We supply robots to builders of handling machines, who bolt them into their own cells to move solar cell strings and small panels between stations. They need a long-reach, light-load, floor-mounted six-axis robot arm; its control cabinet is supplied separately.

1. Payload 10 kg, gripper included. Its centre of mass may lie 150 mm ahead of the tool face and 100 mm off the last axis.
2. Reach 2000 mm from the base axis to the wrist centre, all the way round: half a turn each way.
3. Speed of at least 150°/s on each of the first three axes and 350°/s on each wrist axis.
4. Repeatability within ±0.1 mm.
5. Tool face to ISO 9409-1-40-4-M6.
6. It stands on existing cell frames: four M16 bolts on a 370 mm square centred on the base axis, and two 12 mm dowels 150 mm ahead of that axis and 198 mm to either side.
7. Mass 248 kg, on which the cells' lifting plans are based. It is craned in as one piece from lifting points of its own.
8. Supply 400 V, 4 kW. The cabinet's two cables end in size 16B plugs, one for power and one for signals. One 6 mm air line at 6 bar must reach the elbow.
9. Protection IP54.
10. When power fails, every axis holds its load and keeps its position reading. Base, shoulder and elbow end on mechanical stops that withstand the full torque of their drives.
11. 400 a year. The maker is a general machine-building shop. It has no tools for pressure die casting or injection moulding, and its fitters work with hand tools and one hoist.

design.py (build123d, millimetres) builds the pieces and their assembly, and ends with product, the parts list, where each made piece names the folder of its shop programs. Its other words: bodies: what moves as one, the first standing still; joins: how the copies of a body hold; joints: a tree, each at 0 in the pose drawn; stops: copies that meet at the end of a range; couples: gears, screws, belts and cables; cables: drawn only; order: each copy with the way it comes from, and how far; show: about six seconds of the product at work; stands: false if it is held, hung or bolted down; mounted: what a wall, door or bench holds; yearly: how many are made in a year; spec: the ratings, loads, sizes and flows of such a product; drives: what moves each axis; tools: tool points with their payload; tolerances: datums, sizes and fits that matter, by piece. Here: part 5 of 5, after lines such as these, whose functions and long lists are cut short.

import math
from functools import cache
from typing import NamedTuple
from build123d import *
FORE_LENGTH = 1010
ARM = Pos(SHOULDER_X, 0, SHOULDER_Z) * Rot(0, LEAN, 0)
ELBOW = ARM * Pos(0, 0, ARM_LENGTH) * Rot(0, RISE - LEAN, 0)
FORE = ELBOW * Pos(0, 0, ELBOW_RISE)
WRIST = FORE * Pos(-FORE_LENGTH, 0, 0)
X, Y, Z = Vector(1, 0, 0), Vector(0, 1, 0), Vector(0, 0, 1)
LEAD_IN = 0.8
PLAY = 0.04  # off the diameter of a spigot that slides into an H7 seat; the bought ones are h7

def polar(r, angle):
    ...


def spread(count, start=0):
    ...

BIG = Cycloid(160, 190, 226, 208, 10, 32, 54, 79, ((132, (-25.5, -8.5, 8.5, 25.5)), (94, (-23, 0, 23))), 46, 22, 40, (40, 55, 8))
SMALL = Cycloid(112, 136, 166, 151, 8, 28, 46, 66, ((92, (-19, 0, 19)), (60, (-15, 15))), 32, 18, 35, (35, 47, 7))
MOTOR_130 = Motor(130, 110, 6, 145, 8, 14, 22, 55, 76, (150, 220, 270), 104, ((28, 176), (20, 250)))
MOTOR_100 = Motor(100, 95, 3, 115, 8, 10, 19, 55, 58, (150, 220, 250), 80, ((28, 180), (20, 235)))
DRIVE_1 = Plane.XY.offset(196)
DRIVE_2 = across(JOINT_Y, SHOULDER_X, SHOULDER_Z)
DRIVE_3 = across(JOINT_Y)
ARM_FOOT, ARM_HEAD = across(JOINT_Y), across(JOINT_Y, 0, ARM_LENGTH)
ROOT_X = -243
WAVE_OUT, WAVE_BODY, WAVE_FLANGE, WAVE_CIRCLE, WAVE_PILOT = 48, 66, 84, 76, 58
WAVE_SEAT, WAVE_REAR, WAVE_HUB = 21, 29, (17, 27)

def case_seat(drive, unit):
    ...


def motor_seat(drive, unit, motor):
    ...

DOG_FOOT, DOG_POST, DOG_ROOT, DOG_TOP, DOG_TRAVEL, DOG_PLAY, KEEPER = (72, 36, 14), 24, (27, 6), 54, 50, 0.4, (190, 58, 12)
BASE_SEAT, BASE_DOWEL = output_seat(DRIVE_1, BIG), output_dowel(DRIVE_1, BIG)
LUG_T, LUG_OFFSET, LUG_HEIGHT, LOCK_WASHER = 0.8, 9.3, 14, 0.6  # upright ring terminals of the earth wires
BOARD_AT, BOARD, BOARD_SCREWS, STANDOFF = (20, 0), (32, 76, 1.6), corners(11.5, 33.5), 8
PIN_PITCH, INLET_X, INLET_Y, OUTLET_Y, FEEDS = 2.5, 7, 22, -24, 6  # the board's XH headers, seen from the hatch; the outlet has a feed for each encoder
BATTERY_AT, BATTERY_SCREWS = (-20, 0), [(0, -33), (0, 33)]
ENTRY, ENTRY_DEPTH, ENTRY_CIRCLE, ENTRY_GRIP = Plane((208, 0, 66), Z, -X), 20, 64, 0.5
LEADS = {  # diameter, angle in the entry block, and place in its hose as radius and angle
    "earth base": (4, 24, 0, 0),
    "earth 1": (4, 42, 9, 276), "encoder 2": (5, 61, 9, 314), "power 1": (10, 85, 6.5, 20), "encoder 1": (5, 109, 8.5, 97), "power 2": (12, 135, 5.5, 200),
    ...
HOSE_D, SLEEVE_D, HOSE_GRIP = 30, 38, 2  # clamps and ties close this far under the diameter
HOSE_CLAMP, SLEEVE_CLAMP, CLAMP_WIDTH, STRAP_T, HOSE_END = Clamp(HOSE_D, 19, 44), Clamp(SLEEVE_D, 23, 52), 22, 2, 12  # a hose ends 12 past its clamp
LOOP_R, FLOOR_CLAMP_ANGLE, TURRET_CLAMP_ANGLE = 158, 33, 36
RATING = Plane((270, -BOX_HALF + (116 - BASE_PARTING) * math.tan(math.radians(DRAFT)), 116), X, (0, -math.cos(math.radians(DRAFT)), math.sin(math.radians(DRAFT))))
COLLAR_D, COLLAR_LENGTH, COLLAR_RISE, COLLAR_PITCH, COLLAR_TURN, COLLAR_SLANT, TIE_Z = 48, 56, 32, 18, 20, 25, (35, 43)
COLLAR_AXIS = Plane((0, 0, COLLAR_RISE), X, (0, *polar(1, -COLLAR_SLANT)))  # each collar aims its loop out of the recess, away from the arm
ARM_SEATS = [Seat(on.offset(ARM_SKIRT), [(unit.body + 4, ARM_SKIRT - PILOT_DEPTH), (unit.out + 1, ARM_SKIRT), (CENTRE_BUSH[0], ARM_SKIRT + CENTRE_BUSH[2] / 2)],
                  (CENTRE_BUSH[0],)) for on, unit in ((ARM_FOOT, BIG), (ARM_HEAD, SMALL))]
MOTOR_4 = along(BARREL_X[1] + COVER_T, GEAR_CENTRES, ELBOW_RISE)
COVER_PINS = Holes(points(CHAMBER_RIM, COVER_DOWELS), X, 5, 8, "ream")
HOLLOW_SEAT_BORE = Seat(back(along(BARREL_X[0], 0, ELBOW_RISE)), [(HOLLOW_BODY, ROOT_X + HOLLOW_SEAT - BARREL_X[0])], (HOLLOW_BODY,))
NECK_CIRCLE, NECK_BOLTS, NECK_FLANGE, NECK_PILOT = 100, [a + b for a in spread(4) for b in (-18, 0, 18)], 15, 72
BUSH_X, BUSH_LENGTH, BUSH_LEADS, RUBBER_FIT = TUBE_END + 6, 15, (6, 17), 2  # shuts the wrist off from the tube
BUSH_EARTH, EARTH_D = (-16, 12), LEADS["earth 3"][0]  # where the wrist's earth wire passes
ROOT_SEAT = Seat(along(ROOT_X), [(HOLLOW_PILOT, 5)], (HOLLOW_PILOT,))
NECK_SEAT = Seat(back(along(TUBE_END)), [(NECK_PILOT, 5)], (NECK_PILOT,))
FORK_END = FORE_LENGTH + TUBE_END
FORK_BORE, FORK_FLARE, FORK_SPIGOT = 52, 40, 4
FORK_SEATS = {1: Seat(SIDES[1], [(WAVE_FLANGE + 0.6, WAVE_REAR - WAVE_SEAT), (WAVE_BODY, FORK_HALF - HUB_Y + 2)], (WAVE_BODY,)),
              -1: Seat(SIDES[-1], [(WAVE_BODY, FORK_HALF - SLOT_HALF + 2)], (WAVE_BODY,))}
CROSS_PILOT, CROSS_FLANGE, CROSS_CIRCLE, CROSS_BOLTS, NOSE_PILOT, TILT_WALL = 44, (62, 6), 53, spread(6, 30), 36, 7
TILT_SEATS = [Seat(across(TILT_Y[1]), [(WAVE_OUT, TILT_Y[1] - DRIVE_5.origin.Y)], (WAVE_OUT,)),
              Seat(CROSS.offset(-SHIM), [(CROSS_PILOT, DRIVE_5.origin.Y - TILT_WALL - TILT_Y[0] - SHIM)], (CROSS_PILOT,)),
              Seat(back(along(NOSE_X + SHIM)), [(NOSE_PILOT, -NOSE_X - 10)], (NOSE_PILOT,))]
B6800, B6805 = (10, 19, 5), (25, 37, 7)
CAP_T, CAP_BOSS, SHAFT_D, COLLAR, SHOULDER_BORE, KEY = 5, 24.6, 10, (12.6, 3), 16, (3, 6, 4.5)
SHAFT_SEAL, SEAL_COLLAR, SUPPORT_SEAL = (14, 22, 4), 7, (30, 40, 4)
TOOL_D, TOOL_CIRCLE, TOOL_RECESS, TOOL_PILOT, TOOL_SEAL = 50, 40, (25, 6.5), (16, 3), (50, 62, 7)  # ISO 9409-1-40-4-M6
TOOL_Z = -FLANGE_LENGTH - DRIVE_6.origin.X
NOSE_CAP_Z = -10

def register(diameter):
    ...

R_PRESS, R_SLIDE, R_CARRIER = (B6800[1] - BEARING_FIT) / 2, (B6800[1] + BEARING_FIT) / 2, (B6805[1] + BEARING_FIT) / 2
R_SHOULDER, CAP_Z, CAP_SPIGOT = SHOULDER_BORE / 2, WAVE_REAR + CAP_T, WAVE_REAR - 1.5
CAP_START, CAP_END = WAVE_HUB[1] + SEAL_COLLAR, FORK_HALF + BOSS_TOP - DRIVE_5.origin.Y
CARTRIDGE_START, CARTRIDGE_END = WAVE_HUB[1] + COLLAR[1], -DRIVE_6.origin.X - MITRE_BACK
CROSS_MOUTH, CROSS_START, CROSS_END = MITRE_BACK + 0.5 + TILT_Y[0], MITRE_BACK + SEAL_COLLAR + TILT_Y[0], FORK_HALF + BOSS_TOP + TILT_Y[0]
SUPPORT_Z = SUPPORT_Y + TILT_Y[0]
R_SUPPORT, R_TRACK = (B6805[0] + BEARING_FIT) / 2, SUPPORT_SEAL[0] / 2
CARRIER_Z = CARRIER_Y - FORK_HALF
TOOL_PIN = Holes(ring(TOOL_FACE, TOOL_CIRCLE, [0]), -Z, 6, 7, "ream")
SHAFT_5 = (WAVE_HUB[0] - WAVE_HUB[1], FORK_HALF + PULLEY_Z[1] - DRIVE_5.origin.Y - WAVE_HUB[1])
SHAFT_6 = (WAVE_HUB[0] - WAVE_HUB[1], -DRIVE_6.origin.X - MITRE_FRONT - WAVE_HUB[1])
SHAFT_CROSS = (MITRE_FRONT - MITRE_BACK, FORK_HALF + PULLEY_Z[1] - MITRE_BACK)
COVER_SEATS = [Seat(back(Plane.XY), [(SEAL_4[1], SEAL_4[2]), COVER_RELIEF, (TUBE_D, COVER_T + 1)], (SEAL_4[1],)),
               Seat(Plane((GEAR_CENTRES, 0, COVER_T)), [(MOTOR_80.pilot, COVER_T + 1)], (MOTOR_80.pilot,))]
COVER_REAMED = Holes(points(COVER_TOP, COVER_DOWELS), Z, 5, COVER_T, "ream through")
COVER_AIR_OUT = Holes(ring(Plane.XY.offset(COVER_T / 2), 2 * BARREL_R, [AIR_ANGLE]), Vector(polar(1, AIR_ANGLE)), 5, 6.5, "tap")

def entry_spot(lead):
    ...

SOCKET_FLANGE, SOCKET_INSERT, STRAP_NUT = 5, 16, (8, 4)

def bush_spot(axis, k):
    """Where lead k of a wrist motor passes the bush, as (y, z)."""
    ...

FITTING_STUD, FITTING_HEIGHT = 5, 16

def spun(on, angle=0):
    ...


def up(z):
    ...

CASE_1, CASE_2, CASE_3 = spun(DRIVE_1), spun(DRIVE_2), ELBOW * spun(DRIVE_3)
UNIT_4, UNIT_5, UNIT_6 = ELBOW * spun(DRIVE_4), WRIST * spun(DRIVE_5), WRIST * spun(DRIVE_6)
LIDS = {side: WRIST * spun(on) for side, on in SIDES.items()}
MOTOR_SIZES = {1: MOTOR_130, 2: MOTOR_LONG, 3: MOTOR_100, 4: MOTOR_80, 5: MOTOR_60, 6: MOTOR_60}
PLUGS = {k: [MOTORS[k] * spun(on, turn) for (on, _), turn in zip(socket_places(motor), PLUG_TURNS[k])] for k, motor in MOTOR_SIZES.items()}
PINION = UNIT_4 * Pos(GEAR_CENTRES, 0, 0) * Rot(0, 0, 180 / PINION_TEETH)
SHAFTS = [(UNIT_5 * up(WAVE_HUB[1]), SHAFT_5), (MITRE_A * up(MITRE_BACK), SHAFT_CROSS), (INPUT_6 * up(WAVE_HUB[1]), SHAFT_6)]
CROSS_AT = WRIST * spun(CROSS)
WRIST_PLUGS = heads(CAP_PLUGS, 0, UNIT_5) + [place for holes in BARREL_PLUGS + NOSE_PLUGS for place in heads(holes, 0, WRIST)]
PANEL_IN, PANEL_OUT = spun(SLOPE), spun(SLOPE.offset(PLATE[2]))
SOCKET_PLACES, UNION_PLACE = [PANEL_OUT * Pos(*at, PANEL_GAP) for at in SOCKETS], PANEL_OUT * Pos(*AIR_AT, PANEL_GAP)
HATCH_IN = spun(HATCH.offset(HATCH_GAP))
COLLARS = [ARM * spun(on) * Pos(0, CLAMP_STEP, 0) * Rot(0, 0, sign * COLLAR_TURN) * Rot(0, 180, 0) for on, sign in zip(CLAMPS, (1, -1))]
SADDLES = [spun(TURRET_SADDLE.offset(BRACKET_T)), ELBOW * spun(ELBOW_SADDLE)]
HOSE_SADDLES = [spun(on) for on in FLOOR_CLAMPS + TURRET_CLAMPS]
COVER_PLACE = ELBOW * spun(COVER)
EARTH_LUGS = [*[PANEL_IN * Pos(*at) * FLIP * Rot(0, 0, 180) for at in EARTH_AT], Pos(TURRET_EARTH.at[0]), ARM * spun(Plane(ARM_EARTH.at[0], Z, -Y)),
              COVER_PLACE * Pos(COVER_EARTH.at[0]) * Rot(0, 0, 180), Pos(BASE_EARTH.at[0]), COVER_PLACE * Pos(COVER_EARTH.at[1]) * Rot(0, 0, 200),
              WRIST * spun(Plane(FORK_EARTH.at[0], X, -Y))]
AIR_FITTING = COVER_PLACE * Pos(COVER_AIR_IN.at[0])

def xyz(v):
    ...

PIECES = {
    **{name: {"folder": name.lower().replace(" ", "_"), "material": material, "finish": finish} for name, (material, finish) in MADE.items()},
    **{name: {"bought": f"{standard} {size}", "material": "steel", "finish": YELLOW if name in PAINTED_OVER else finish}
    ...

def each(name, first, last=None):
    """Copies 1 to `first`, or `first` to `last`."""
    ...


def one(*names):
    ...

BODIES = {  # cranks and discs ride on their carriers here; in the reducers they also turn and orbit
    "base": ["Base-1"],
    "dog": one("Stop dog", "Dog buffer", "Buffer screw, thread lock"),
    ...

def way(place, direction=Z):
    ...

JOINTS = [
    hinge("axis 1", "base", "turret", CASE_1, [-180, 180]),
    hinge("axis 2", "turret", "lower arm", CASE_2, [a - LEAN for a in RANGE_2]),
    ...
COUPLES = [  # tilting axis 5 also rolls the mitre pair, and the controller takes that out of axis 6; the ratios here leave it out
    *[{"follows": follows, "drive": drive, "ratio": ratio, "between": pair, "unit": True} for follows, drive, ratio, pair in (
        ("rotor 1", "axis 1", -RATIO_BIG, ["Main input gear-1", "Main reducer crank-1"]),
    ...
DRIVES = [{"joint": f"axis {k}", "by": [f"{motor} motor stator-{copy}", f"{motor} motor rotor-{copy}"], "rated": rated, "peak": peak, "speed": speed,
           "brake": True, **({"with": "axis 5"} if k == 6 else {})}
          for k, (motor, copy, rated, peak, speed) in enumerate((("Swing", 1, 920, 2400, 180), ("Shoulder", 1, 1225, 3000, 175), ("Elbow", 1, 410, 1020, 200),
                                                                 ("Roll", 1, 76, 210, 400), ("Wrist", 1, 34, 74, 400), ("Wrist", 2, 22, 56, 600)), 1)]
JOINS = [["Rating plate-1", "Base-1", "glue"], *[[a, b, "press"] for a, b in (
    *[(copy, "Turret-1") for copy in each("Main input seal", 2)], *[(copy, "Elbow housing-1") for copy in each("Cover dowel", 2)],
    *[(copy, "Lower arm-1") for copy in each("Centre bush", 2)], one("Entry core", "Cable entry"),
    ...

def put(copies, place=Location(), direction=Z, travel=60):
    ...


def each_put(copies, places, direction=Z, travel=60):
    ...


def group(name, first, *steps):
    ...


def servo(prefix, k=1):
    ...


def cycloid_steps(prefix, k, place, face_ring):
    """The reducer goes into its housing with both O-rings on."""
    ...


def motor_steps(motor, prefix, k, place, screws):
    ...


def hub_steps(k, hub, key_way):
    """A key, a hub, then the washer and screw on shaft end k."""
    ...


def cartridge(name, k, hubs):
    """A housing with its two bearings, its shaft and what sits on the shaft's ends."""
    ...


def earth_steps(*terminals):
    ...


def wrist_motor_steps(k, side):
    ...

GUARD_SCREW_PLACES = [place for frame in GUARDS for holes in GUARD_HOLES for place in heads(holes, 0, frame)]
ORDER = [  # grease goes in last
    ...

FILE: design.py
    group("elbow", "Elbow housing-1", put("Elbow input seal-1", CASE_3), put("Grease plug-5", CASE_3), put("Grease plug-7", ELBOW, -Y),
          *cycloid_steps("Elbow", 1, CASE_3, 3),
          group("roll reducer", one("Roll circular spline", "Roll flexspline", "Roll wave generator"), put("Roll O-ring-1", UNIT_4, Z, 90)),
          put("@roll reducer", UNIT_4, -Z, 120), put(each("Roll reducer screw", 12), UNIT_4, Z, 80), put("Roll gear-1", UNIT_4, Z, 50),
          put(each("Cover dowel", 2), UNIT_4, Z, 30), put("Cover gasket-1", UNIT_4, Z, 30),
          group("gear cover", "Gear cover-1", put("Roll seal-1", UNIT_4, -Z, 20), put(["Motor O-ring-1", "Grease plug-6", "Air fitting-1"], UNIT_4, Z, 30),
                put("Air plug-1", COVER_PLACE, COVER_AIR_OUT.up, 20)),
          put("@gear cover", UNIT_4, Z, 30), put(each("Gear cover screw", 7), UNIT_4, Z, 40), *earth_steps(7, 9),
          put("Guard tube-1", UNIT_4, Z, 140), put(each("Guard tube screw", 3), UNIT_4, Z, 30), put("Elbow bracket-1", UNIT_4, Z, 30),
          put(each("Elbow bracket screw", 2), UNIT_4, Z, 30), put("Sleeve saddle-2", ELBOW),
          group("roll drive", servo("Roll"), put("Roll pinion-1", UNIT_4, -Z, 50), put("Pinion set screw, thread lock-1", PINION, Y, 40)),
          put("@roll drive", UNIT_4, Z, 60), put(each("Roll motor screw", 4), UNIT_4, Z, 260),
          put("Zero pointer-1", ELBOW, -Y, 30), put(each("Pointer screw", 2), ELBOW, -Y, 30)),
    put("@elbow", ARM, Y, 100), put(each("Elbow screw", 15), ARM, -Y, 130),
    *motor_steps("Elbow", "Elbow", 1, CASE_3, each("Elbow motor screw", 4)),
    put("Forearm tube-1", UNIT_4, -Z, 40), put(each("Root screw", 8), UNIT_4, -Z, 60), put("Lead bush-1", WRIST, -X, 40),
    group("wrist", "Wrist fork-1", put("Link dowel-4", WRIST, X, 20), put("Tilt housing-1", WRIST, -X, 120),
          *each_put(each("Wrist grease plug", 3, 6), WRIST_PLUGS[2:], travel=40),
          group("bend reducer", one("Bend circular spline", "Bend flexspline"), put("Wrist O-ring-1", UNIT_5, -Z, 30)), put("@bend reducer", UNIT_5),
          put(each("Tilt screw", 8), UNIT_5, -Z, 120),
          cartridge("bend input", 1, ("Bend wave generator-1", "Driven pulley-1")), put("@bend input", UNIT_5),
          put(each("Input cap screw", 8) + each("Wrist grease plug", 2), UNIT_5),
          put("Cross shim-1", CROSS_AT), cartridge("cross input", 2, ("Mitre gear-1", None)),
          put("@cross input", CROSS_AT, Z, 80), put(each("Cartridge screw", 6), CROSS_AT),
          group("support", "Bearing carrier-1", put("Support seal-1", CROSS_AT, -Z, 20)), put("@support", CROSS_AT), put(each("Carrier screw", 8), CROSS_AT),
          put(one("Support bearing inner", "Support bearing outer"), CROSS_AT, Z, 40),
          *hub_steps(4, "Driven pulley-2", SHAFTS[1][0]),
          put("Nose shim-1", UNIT_6, -Z, 20), cartridge("twist input", 3, ("Twist wave generator-1", "Mitre gear-2")), put("@twist input", UNIT_6, -Z, 90),
          group("twist reducer", one("Twist circular spline", "Twist flexspline"), put("Wrist O-ring-2", UNIT_6, -Z, 30), put("Tool flange-1", UNIT_6, -Z, 30),
                put(each("Flange screw", 6), UNIT_6, -Z, 40)),
          put("@twist reducer", UNIT_6, -Z, 40), group("nose", "Nose cap-1", put("Flange seal-1", UNIT_6, -Z, 20)), put("@nose", UNIT_6, -Z, 70),
          put(each("Nose screw", 8), UNIT_6, -Z, 70)),
    put("@wrist", WRIST, -X, 40),
    *[{"put": each("Neck screw", 3 * k + 1, 3 * k + 3), "path": [way(WRIST, X * 70), way(WRIST, Vector(0, *polar(40, a)))]} for k, a in enumerate(spread(4))],
    put("Sleeve strap-2", ELBOW), put(each("Saddle screw", 3, 4), ELBOW), *earth_steps(10),
    *wrist_motor_steps(1, 1), *wrist_motor_steps(2, -1),  # the four leads hang out of the fork's windows, and are plugged on as each motor goes in
    {"put": one("Bend belt", "Twist belt"), "in_place": "wound"},  # each is slipped over its pulleys, then the motor plate is slid back to tighten it
    *[step for k, side in ((1, 1), (2, -1)) for step in (put(f"Wrist gasket-{k}", LIDS[side]), put(f"Wrist cover-{k}", LIDS[side]),
                                                         put(each("Wrist cover screw", 7 * k - 6, 7 * k), LIDS[side]))],
    *[step for k in (1, 2) for step in (group(f"clamp {k}", f"Clamp plate-{k}", put(f"Sleeve collar-{k}", ARM, Y, 20),
                                              put(each("Collar screw", 2 * k - 1, 2 * k), ARM, -Y, 20)), put(f"@clamp {k}", ARM, -Y, 70))],
    put(each("Clamp screw, thread lock", 4), ARM, -Y, 30), {"put": each("Cable tie", 4), "in_place": "tied"},

    *[step for name, k in (("Power plug", 0), ("Encoder plug", 1)) for step in each_put(each(name, 3), [PLUGS[axis][k] for axis in (1, 2, 3)], travel=20)],
    put(one("Small plug", "Small encoder plug"), PLUGS[4][0], Z, 20),
    group("panel", "Connector plate-1", put(each("Socket gasket", 2) + ["Union gasket-1"], PANEL_OUT),
          put(one("Power socket", "Encoder socket", "Air union"), PANEL_OUT), put(each("Socket screw", 8), PANEL_OUT),
          put(one("Union nut", "Plate O-ring"), PANEL_OUT, -Z, 20), *earth_steps(1, 2, 3, 4)),
    put("@panel", PANEL_OUT), put(each("Plate screw", 8), PANEL_OUT),
    group("hatch", "Battery hatch-1", put(each("Standoff", 4), HATCH_IN, -Z, 20), put(one("Battery board", "Battery pack"), HATCH_IN, -Z, 40),
          put(each("Board screw", 4) + each("Battery screw", 2), HATCH_IN, -Z, 40)),
    put("Hatch gasket-1", HATCH_IN), put("@hatch", HATCH_IN), put(each("Hatch screw", 4), HATCH_IN),
    put("Drum guard-1", direction=Vector(-0.4, -0.9, 0), travel=200), put("Drum guard-2", direction=Vector(-0.4, 0.9, 0), travel=200),
    *[put(each("Guard screw", k + 1, k + 3), GUARD_SCREW_PLACES[k], Z, 20) for k in range(0, 12, 3)],
    put("Rating plate-1", spun(RATING), Z, 20),
]


# ================================================================ harness
def route(body, frame, *spots):
    """Points of a cable on one body; three more numbers give the heading there."""
    return [(body, (frame * Pos(s[:3])).position, Vector(way(frame, Vector(s[3:]))) if s[3:] else None) for s in spots]


def headed(path):
    out = []
    for k, (body, p, heading) in enumerate(path):
        before, after = p - path[max(k - 1, 0)][1], path[min(k + 1, len(path) - 1)][1] - p
        blend = before.normalized() * after.length + after.normalized() * before.length if before.length and after.length else before + after
        out.append((body, p, (blend if heading is None else heading).normalized()))
    return out


def strand(path, radius, angle, side=Z):
    """One lead of a bundle that follows `path`."""
    out, (u, v) = [], polar(radius, angle)
    for body, p, heading in headed(path):
        side = (side - heading * side.dot(heading)).normalized()
        out.append((body, p + side * u + heading.cross(side) * v, heading))
    return out


def cable(d, finish, *legs):
    return {"d": d, "finish": finish, "through": [[body, xyz(p), xyz(heading)] for body, p, heading in headed([spot for leg in legs for spot in leg])]}


def into_plug(body, axis, k):
    d = MOTOR_SIZES[axis].sockets[k][0]
    return route(body, PLUGS[axis][k], (1.6 * d, 0, d / 2, -1, 0, 0))


def from_socket(k, v, u=0):
    return route("base", SOCKET_PLACES[k], (u, v, -SOCKET_INSERT, 0, 0, -1))


def at_lug(body, k, heading):
    return route(body, EARTH_LUGS[k - 1], (LUG_OFFSET, 0, LUG_HEIGHT, 0, 0, heading))


def in_clamp(body, place, clamp, *ends):
    return route(body, place, *[(0, y, clamp.rise, 0, ends[1] - ends[0], 0) for y in ends])


def in_collar(k, *ends):
    return route("lower arm", COLLARS[k] * spun(COLLAR_AXIS), *[(0, 0, z, 0, 0, ends[1] - ends[0]) for z in ends])


def drum_hose(k):
    """Along the floor, up through half an ellipse on the drum's circle, and back under the turret. The bend rolls half as far as the turret turns."""
    (start, low, high, length), side = DRUM_BEND, 1 - 2 * k
    half = (high - low) / 2

    def spot(angle, z, run, rise=0):
        return *polar(LOOP_R, side * angle), z, *polar(run, side * (angle + 90)), rise
    bend = [spot(start + math.degrees(length * v / LOOP_R), low + half * (1 - u), length * u, half * v) for a in range(0, 181, 12) for u, v in [polar(1, a)]]
    runs = (start - 50, start - 25)
    return (in_clamp("base", HOSE_SADDLES[k], HOSE_CLAMP, *CLAMP_ENDS) + route("base", HERE, *[spot(a, low, 1) for a in runs], *bend[:8])
            + route("turret", HERE, *bend[8:], *[spot(a, high, -1) for a in runs[::-1]]) + in_clamp("turret", HOSE_SADDLES[k + 2], HOSE_CLAMP, *CLAMP_ENDS[::-1]))


def boxed(name, start):
    """From the panel round its service loop, and through its groove in the entry block."""
    return start + route("base", HERE, *SERVICE_LOOPS[name]) + route("base", spun(ENTRY), *[(*entry_spot(name), z, 0, 0, 1) for z in (0, ENTRY_DEPTH)])


def lead(name, finish, start, bundle, end):
    """On with its bundle, and from the end of that to its plug or lug."""
    (d, _, radius, angle), body = LEADS[name], bundle[-1][0]
    return cable(d, finish, boxed(name, start), route("base", HERE, *INTO_HOSE.get(name, ())), strand(bundle, radius, angle), route(body, FRAMES[body], *TAILS[name]), end)


def down_forearm(name, way_in, spot, end):
    """Through the guard tube, along the forearm, where it has half a metre to twist, and through the bush."""
    bush = FORE_LENGTH + BUSH_X
    return (route("elbow", FORE, *[(x, *way_in, -1, 0, 0) for x in (MOTOR_4.origin.X, ROOT_X - 8)])
            + route("forearm", WRIST, *[(x, *spot, -1, 0, 0) for x in (bush + BUSH_LENGTH, bush)], *WRIST_TAILS[name]) + end)


HERE, CLAMP_ENDS = Location(), (-CLAMP_WIDTH / 2 - HOSE_END, CLAMP_WIDTH / 2)
FRAMES = {"turret": HERE, "lower arm": ARM, "elbow": ELBOW}
DRUM_BEND = (134, 38, 236, 106)  # where it starts in degrees, its two heights, its length
# Over the whole range of its joint each loop can keep a radius of three diameters: 90 in the drum, 114 at shoulder and elbow, which takes 700 of free sleeve
SHOULDER_LOOP = [(119, -160, 333, -17, -85, 51), (91, -243, 353, -46, -88, -4), (13, -316, 323, -87, -31, -38), (-86, -330, 317, -95, 6, 26),
                 (-154, -314, 360, -60, 28, 73), (-181, -277, 444, 8, 45, 89)]
ELBOW_LOOP = [(14, -263, -69, 9, -66, 72), (4, -310, -24, -36, -68, 55), (-107, -365, 60, -86, 12, 49), (-159, -340, 94, -62, 59, 49), (-187, -293, 121, -25, 87, 36),
              (-122, -94, 143, 64, 74, -10), (-101, -62, 142, 43, 88, 6)]
ARM_RUN = [(-21, -185, 181), (-34, -182, 264), (-34, -182, 464), (-21, -185, 544)]
THROUGH_DISC = [(158, -16, 231, 12, 92, 41), (166, 8, 272, 7, -11, 100), (167, -11, 299, -13, -85, 49)]
PLATE_LINK = [(309, -5, 117, -16, 36, -6), (302, 29, 113, 0, 40, -3)]
SERVICE_LOOPS = {  # each is 300 long, so that the connector plate can be drawn back by 150
    "power 1": [(296, -61, 112, -20, -24, -2), (268, -94, 89, -14, -10, -28), (255, -78, 40, 0, 26, -20), (258, -10, 46, -4, 25, 20)],
    "power 2": [(290, -62, 76, -22, -12, 31), (272, -53, 121, -6, 26, 30), (272, -11, 137, 4, 41, -6), (272, 30, 100, -8, 11, -39)],
    "power 3": [(283, 62, 69, -11, 17, -33), (269, 56, 33, -14, -28, -26)], "power 4": [(292, 69, 70, -12, 14, -45), (257, 5, 28, -19, -50, 16)],
    "power 5": [(289, 87, 91, -9, 12, -37), (280, 88, 57, -13, -9, -37)], "power 6": [(264, -56, 144, -23, -32, 7), (244, -106, 108, 3, -9, -39)],
    "encoder 1": [(281, 12, 137, -20, -28, 20), (258, -61, 130, -5, -19, -35)], "encoder 2": [(294, -69, 36, -27, -6, 29), (270, -63, 65, -18, 19, 30)],
    "encoder 3": [(315, -85, 34, -22, -20, 27), (292, -97, 58, -29, -4, 27)], "encoder 4": [(270, 19, 130, -17, -31, 18), (264, -54, 115, 3, -22, -33)],
    "encoder 5": [(276, 104, 27, -39, -6, -7), (244, 90, 26, -32, -23, 6)], "encoder 6": [(303, -7, 27, 4, -38, -12), (291, -74, 55, -22, -9, 32)],
    "earth base": [(307, 82, 110, -22, 4, -33), (285, 77, 83, -27, -16, -25)], "earth 1": [(304, -46, 50, -25, -28, 14), (278, -65, 65, -34, -10, 19)],
    "earth 2": [(277, 80, 26, -33, 20, -10), (229, 110, 75, -3, -6, 39)], "earth 3": [(305, -69, 128, -32, -17, -17), (274, -74, 110, -34, 4, -21)],
    "air": [(340, -78, 51, -38, 0, -11), (292, 62, 50, -36, 2, 17)], "battery": [(226, 50, 115, 6, -27, 29), (243, 29, 137, 30, -20, 17)],
}
INTO_HOSE = {  # from the entry block to the floor clamps
    "power 1": [(171, 35, 65, -26, 11, -12), (157, 48, 54, -11, 23, -18)], "power 2": [(168, 28, 42, -26, 15, -4), (149, 53, 37, -7, 27, -5)],
    "power 3": [(158, -41, 53, -18, -15, -19)], "power 4": [(164, -43, 49, -16, -27, -10)], "power 5": [(151, -44, 33, -4, -34, -1)],
    "power 6": [(150, -58, 40, -12, -35, 1)], "encoder 2": [(155, 41, 62, -15, 16, -21)], "air": [(157, -59, 39, -7, -34, -4)],
}
TAILS = {  # from the end of a hose to a plug, a lug or the guard tube
    "power 1": [(154, 60, 232, 15, -25, 5), (177, 25, 283, 2, -4, 29), (159, 11, 387, -12, -5, 30), (116, 2, 436, -22, -3, 17)],
    "power 2": [(148, 57, 241, 12, -29, 1), (158, 35, 250, 13, -24, 22), (137, 69, 381, -22, 25, 20), (17, 167, 366, -20, 15, 7)],
    "power 3": [(-60, 56, 195, -8, 28, 10), (-77, 115, 175, -7, 24, -21), (-82, 134, 157, -5, 22, -22)],
    "power 4": [(-46, 27, 172, 9, -1, 32), (-4, 19, 203, 31, 9, 3)], "power 5": [(-40, 37, 181, -14, 14, 29), (-65, 39, 200, -35, -12, 8)],
    "power 6": [(-22, 29, 173, 1, 10, 29), (-46, 32, 206, -30, -6, 9), (-93, 12, 173, -18, -9, -28)],
    "encoder 1": [(160, 63, 237, 19, -26, 0), (180, 18, 275, -8, -14, 31), (115, 38, 348, -9, 0, 32), (90, 23, 502, -4, -4, 29)],
    "encoder 2": [(145, 44, 239, 4, -24, 20), (146, 31, 271, -5, 1, 36), (90, 116, 312, -27, 17, 9), (-87, 271, 382, -19, 19, 7)],
    "encoder 3": [(-75, 59, 196, -5, 32, 7), (-72, 137, 147, 7, 25, -17), (-63, 183, 116, 4, 25, -17)], "encoder 4": [(-12, 11, 210, 28, 15, 1)],
    "encoder 5": [(-65, 24, 140, -30, 21, -10)], "encoder 6": [(-74, 22, 143, -21, 23, 3), (-112, 15, 145, -24, -22, 0)],
    "earth 1": [(144, 27, 258, 9, -13, 26), (146, 24, 264, 10, -15, 30), (115, 53, 343, -10, 30, -8)], "earth 2": [(0, -195, 117, -8, 28, -5)],
    "earth 3": [(-77, 26, 194, -15, -14, 29)], "earth 4": [(-94, -16, 168, 3, 19, -22)], "air": [(-39, 7, 155, 11, 7, 28), (-103, -16, 211, -41, -3, 2)],
}
WRIST_TAILS = {  # round the motors in the fork
    "power 5": [(227, -7, 30, -25, -1, 12), (211, -8, 37, -29, -3, 11), (162, -39, 28, -6, -24, -23)],
    "power 6": [(232, 7, 26, -30, 3, 13), (202, 15, 35, -27, 14, 2), (184, 29, 33, -22, 26, -7)], "encoder 5": [(235, -31, -10, -15, -26, 8)],
    "encoder 6": [(199, 33, -33, -27, 14, 0)], "earth 4": [(242, -21, 2, -26, -12, -21), (206, -76, -27, -7, -24, 35)],
}
DRUM_HOSES = [drum_hose(0), drum_hose(1)]
SHOULDER_SLEEVE = (in_clamp("turret", SADDLES[0], SLEEVE_CLAMP, *[-y for y in CLAMP_ENDS]) + route("turret", HERE, *SHOULDER_LOOP[:3])
                   + route("lower arm", HERE, *SHOULDER_LOOP[3:]) + in_collar(0, COLLAR_LENGTH, 0))
IN_ARM = route("lower arm", ARM, *ARM_RUN)
ELBOW_CUFF = in_collar(1, 0, COLLAR_LENGTH) + route("lower arm", ELBOW, ELBOW_LOOP[0])
ELBOW_SLEEVE = (ELBOW_CUFF + route("lower arm", ELBOW, *ELBOW_LOOP[1:3]) + route("elbow", ELBOW, *ELBOW_LOOP[3:])
                + in_clamp("elbow", SADDLES[1], SLEEVE_CLAMP, *[-y for y in CLAMP_ENDS[::-1]]))
TO_ARM = DRUM_HOSES[1] + route("turret", HERE, *THROUGH_DISC) + SHOULDER_SLEEVE
TO_ELBOW = TO_ARM + IN_ARM + ELBOW_SLEEVE
POWER, SIGNAL, EARTH, SLEEVE = "#e8731a rubber", "black rubber", "#7fb51e rubber", "#c4c6ca plastic"
KINDS, BATTERY_POLES = (("power", POWER), ("encoder", SIGNAL)), (("red rubber", -PIN_PITCH / 2), ("black rubber", PIN_PITCH / 2))

# Electrics. The cabinet (left out) holds the rectifier, six drive channels and the two-channel stop chain, which cuts the drives and drops the brakes.
#   560 V DC link from 3 x 400 V, 4 kVA: channels 1 to 6 -> power socket -> orange leads; 6, 9, 4.5, 2.3, 0.7, 0.7 A (three times that for seconds)
#     on 1.5, 2.5, 1.0, 0.75, 0.75, 0.75 mm2; axes 1 and 2 take the socket's 40 A poles, the others its 16 A poles; each channel trips on overcurrent
#   24 V, 4 A: six brake outputs -> power socket -> one pair in each orange lead
#   5 V, 1.5 A: six encoder inputs (RS-485) -> encoder socket -> black shielded leads
#   3.6 V, 0.3 mA: battery pack -> fuse and diode on the battery board -> encoder socket -> one pair in each black lead, which keeps the turn count
#   Earth, 4 mm2: power socket -> base, which bonds the guards by their bare screw seats; power socket -> plate -> one wire each to turret, lower arm and elbow;
#     elbow -> wrist fork, 0.03 ohm from the socket; every lug on a screw of its own; each motor also by a core of its orange lead
#   Air, 6 bar: union -> blue tube -> fitting in the gear cover -> plugged M5 port for the user
CABLES = [
    *[cable(HOSE_D, "black plastic", hose) for hose in DRUM_HOSES],
    cable(SLEEVE_D, SLEEVE, SHOULDER_SLEEVE, IN_ARM, ELBOW_SLEEVE),
    cable(SLEEVE_D + 2, "black plastic", ELBOW_CUFF[1:]),
    *[lead(f"{kind} {axis}", finish, from_socket(k, v), bundle, into_plug(bundle[-1][0], axis, k))
      for axis, v, bundle in ((1, 30, DRUM_HOSES[0]), (2, -30, DRUM_HOSES[0]), (3, -16, TO_ELBOW), (4, -5, TO_ELBOW)) for k, (kind, finish) in enumerate(KINDS)],
    *[lead(name, finish, from_socket(k, v), TO_ELBOW, down_forearm(name, [math.copysign(5, c) for c in spot], spot, into_plug("forearm", axis, k)))
      for axis, v in ((5, 6), (6, 17)) for k, (kind, finish) in enumerate(KINDS) for name, spot in [(f"{kind} {axis}", bush_spot(axis, k))]],
    cable(EARTH_D, EARTH, from_socket(0, 38, 11), route("base", HERE, *PLATE_LINK), at_lug("base", 4, -1)),
    cable(EARTH_D, EARTH, boxed("earth base", from_socket(0, 38, -11)), at_lug("base", 8, -1)),
    lead("earth 1", EARTH, at_lug("base", 1, 1), DRUM_HOSES[0], at_lug("turret", 5, -1)),
    lead("earth 2", EARTH, at_lug("base", 2, 1), TO_ARM, at_lug("lower arm", 6, -1)),
    lead("earth 3", EARTH, at_lug("base", 3, 1), TO_ELBOW, at_lug("elbow", 7, -1)),
    cable(EARTH_D, EARTH, at_lug("elbow", 9, 1), route("elbow", ELBOW, *TAILS["earth 4"]), down_forearm("earth 4", (0, 0), BUSH_EARTH, at_lug("forearm", 10, -1))),
    lead("air", "#2b6fd0 plastic", route("base", UNION_PLACE, (0, 0, -18, 0, 0, -1)), TO_ELBOW, route("elbow", AIR_FITTING, (0, 0, FITTING_HEIGHT, 0, 0, -1))),
    *[cable(1.6, finish, route("base", HATCH_IN, (BATTERY_AT[0] + s, 27, -9, 0, 0, -1), (-4, 24 - s, -34),
                               (BOARD_AT[0] - INLET_X + s, INLET_Y, -STANDOFF - 8, 0, 0, 1))) for finish, s in BATTERY_POLES],  # red on J1.1, black on J1.2
    *[cable(1.6, finish, route("base", HATCH_IN, (BOARD_AT[0] + (FEEDS / 2 - 1) * PIN_PITCH + s, OUTLET_Y, -STANDOFF - 8, 0, 0, -1)),
            route("base", Pos(s, 0, s), *SERVICE_LOOPS["battery"]), route("base", SOCKET_PLACES[1], (s, 39, -SOCKET_INSERT, 0, 0, 1)))
      for finish, s in BATTERY_POLES],
]


# ================================================================ tolerances
def held(*seats, position=0.06, pins=None):
    """The first seat's face and bore are the datums; every fit is H7. A zone of 0.06 keeps a motor's pinion within 0.03 of its reducer's axis."""
    fits = [(seat.on.offset(-top - 2 * LEAD_IN), d) for seat in seats for (d, _), (_, top) in zip(seat.steps, [(0, 0), *seat.steps]) if d in seat.fits]
    face, (wall, datum_d) = seats[0].on, fits[0]
    return {"general": "ISO 2768-mK",
            "datums": [xyz(face.origin + face.x_dir * (seats[0].steps[0][0] / 2 + 3)), xyz(wall.origin + wall.x_dir * datum_d / 2)],
            "features": [{"at": xyz(on.origin), "d": d, "size": "H7", "position": position, "ra": 1.6} for on, d in fits]
            + [{"at": xyz(p - pins.up * 3), "d": pins.d, "size": "H7", "position": 0.04} for p in (pins.at if pins else ())]}


def turned_fits(face, *fits):
    """Fits of a turned piece as (z, diameter, class); the first is the datum, with the face at (radius, z). The others run within 0.025 of it."""
    return {"general": "ISO 2768-fH", "datums": [[face[0], 0, face[1]], [fits[0][1] / 2, 0, fits[0][0]]],
            "features": [{"at": [0, 0, z], "d": d, "size": size, "position": 0.025, "ra": 0.4 if size[0] == "h" else 0.8} for z, d, size in fits]}


def spigot_fit(z, diameter):
    """Drawn at the middle of its band, g6."""
    return z, 2 * register(diameter), "js6"


def bearing_fits(start, end):
    """The seats are drawn at the middle of their bands, N6 and G6."""
    return (start + B6800[2] / 2, 2 * R_PRESS, "JS6"), (end - B6800[2] / 2, 2 * R_SLIDE, "JS6")


def shaft_fits(ends):
    """The journal of both bearings, the seat of the hub at the short end, and the seal's track; all are ground between centres."""
    track = [] if ends is SHAFT_6 else [(SEAL_COLLAR / 2, SHAFT_SEAL[0], "h9")]
    return turned_fits((SHAFT_D / 2 + 0.6, 0), (SEAL_COLLAR + 3, SHAFT_D, "js5"), (-0.8, SHAFT_D, "js5"), *track)


TOLERANCES = {
    "Input cap": turned_fits((34, WAVE_REAR), spigot_fit(WAVE_REAR - 0.5, WAVE_PILOT), *bearing_fits(CAP_START, CAP_END), (CAP_SPIGOT + 2, SHAFT_SEAL[1], "H8")),
    "Cross cartridge": turned_fits((23, 0), spigot_fit(CROSS_MOUTH / 2, CROSS_PILOT), *bearing_fits(CROSS_START, CROSS_END), (SUPPORT_Z + 3, 2 * R_SUPPORT, "js6"),
                                   (CROSS_MOUTH + 2, SHAFT_SEAL[1], "H8"), (CROSS_FLANGE[1] + 4, SUPPORT_SEAL[0], "h9")),
    "Nose cartridge": turned_fits((30, CAP_Z), spigot_fit(CAP_Z + 10, NOSE_PILOT), spigot_fit(WAVE_REAR - 0.5, WAVE_PILOT),
                                  *bearing_fits(CARTRIDGE_START, CARTRIDGE_END)),
    "Bearing carrier": turned_fits((35, 0), spigot_fit(CARRIER_Z / 2, WAVE_BODY), (0, 2 * R_CARRIER, "JS6"), (CARRIER_Z + 2, SUPPORT_SEAL[1], "H8")),
    "Nose cap": turned_fits((34.5, WAVE_SEAT), (10, WAVE_BODY, "H7"), (NOSE_CAP_Z + 3, TOOL_SEAL[1], "H8")),
    "Tool flange": turned_fits((14, TOOL_Z), (TOOL_Z + 3, TOOL_RECESS[0], "H7"), (TOOL_Z + 15, TOOL_D, "h8"), spigot_fit(1, TOOL_PILOT[0])),
    "Bend shaft": shaft_fits(SHAFT_5),
    "Cross shaft": shaft_fits(SHAFT_CROSS),
    "Twist shaft": shaft_fits(SHAFT_6),
    "Base": held(BASE_SEAT),
    "Turret": held(*[seat for drive in (DRIVE_1, DRIVE_2) for seat in (case_seat(drive, BIG), motor_seat(drive, BIG, MOTOR_130))], position=0.065),
    "Lower arm": held(*ARM_SEATS, position=0.08),
    "Elbow housing": held(case_seat(DRIVE_3, SMALL), motor_seat(DRIVE_3, SMALL, MOTOR_100), HOLLOW_SEAT_BORE, pins=COVER_PINS),
    "Gear cover": held(*COVER_SEATS, pins=COVER_REAMED),
    "Forearm tube": held(ROOT_SEAT, NECK_SEAT),
    "Wrist fork": held(*FORK_SEATS.values()),
    "Tilt housing": held(*TILT_SEATS),
}
TOLERANCES["Lower arm"]["features"] += [{"at": xyz(on.origin + X * 24), "place": 0.06} for on in (ARM_FOOT, ARM_HEAD)]  # cut in one clamping; they set axis 3 parallel to axis 2
TOLERANCES["Wrist fork"]["features"].append({"at": [FORK_END + FORK_SPIGOT / 2, 0, 0], "d": NECK_PILOT - PLAY, "size": "js7", "position": 0.06})
TOLERANCES["Tool flange"]["features"].append({"at": xyz(TOOL_PIN.at[0] + Z * 3), "d": TOOL_PIN.d, "size": "H7", "position": 0.05})

product = {
    "name": "Six-axis industrial robot arm, 10 kg, 2000 mm",
    "yearly": 400,
    "pieces": PIECES,
    "bodies": BODIES,
    "joins": JOINS,
    "joints": JOINTS,
    "stops": [{"joint": "dog", "at": end * DOG_TRAVEL, "between": one("Stop dog", "Base")} for end in (-1, 1)],
    "couples": COUPLES,
    "cables": CABLES,
    "drives": DRIVES,
    "tools": [{"on": "Tool flange-1", "at": xyz((UNIT_6 * up(TOOL_Z)).position), "payload_kg": 10}],
    "order": ORDER,
    "tolerances": TOLERANCES,
    "show": [
        {"move": {"axis 2": -65, "axis 3": 15, "axis 5": -60}, "seconds": 1.3},
        {"move": {"axis 2": -35, "axis 3": 10, "axis 5": -85}, "seconds": 0.7},
        {"move": {"axis 1": 95, "axis 4": 180, "axis 5": 70, "axis 6": 180}, "seconds": 1.5},
        {"move": {"axis 2": -70, "axis 3": 20, "axis 5": 60, "axis 6": 360}, "seconds": 0.9},
        {"move": {"axis 1": 0, "axis 2": 0, "axis 3": 0, "axis 4": 0, "axis 5": 0, "axis 6": 0}, "seconds": 1.8},
    ],
    "stands": False,
    "mounted": ["Base-1"],
    "spec": {"grams": 248000, "volts": 400, "watts": 4000, "ip": 54, "mates": [["Tool flange-1", f"PCD {TOOL_CIRCLE}"]]},
}
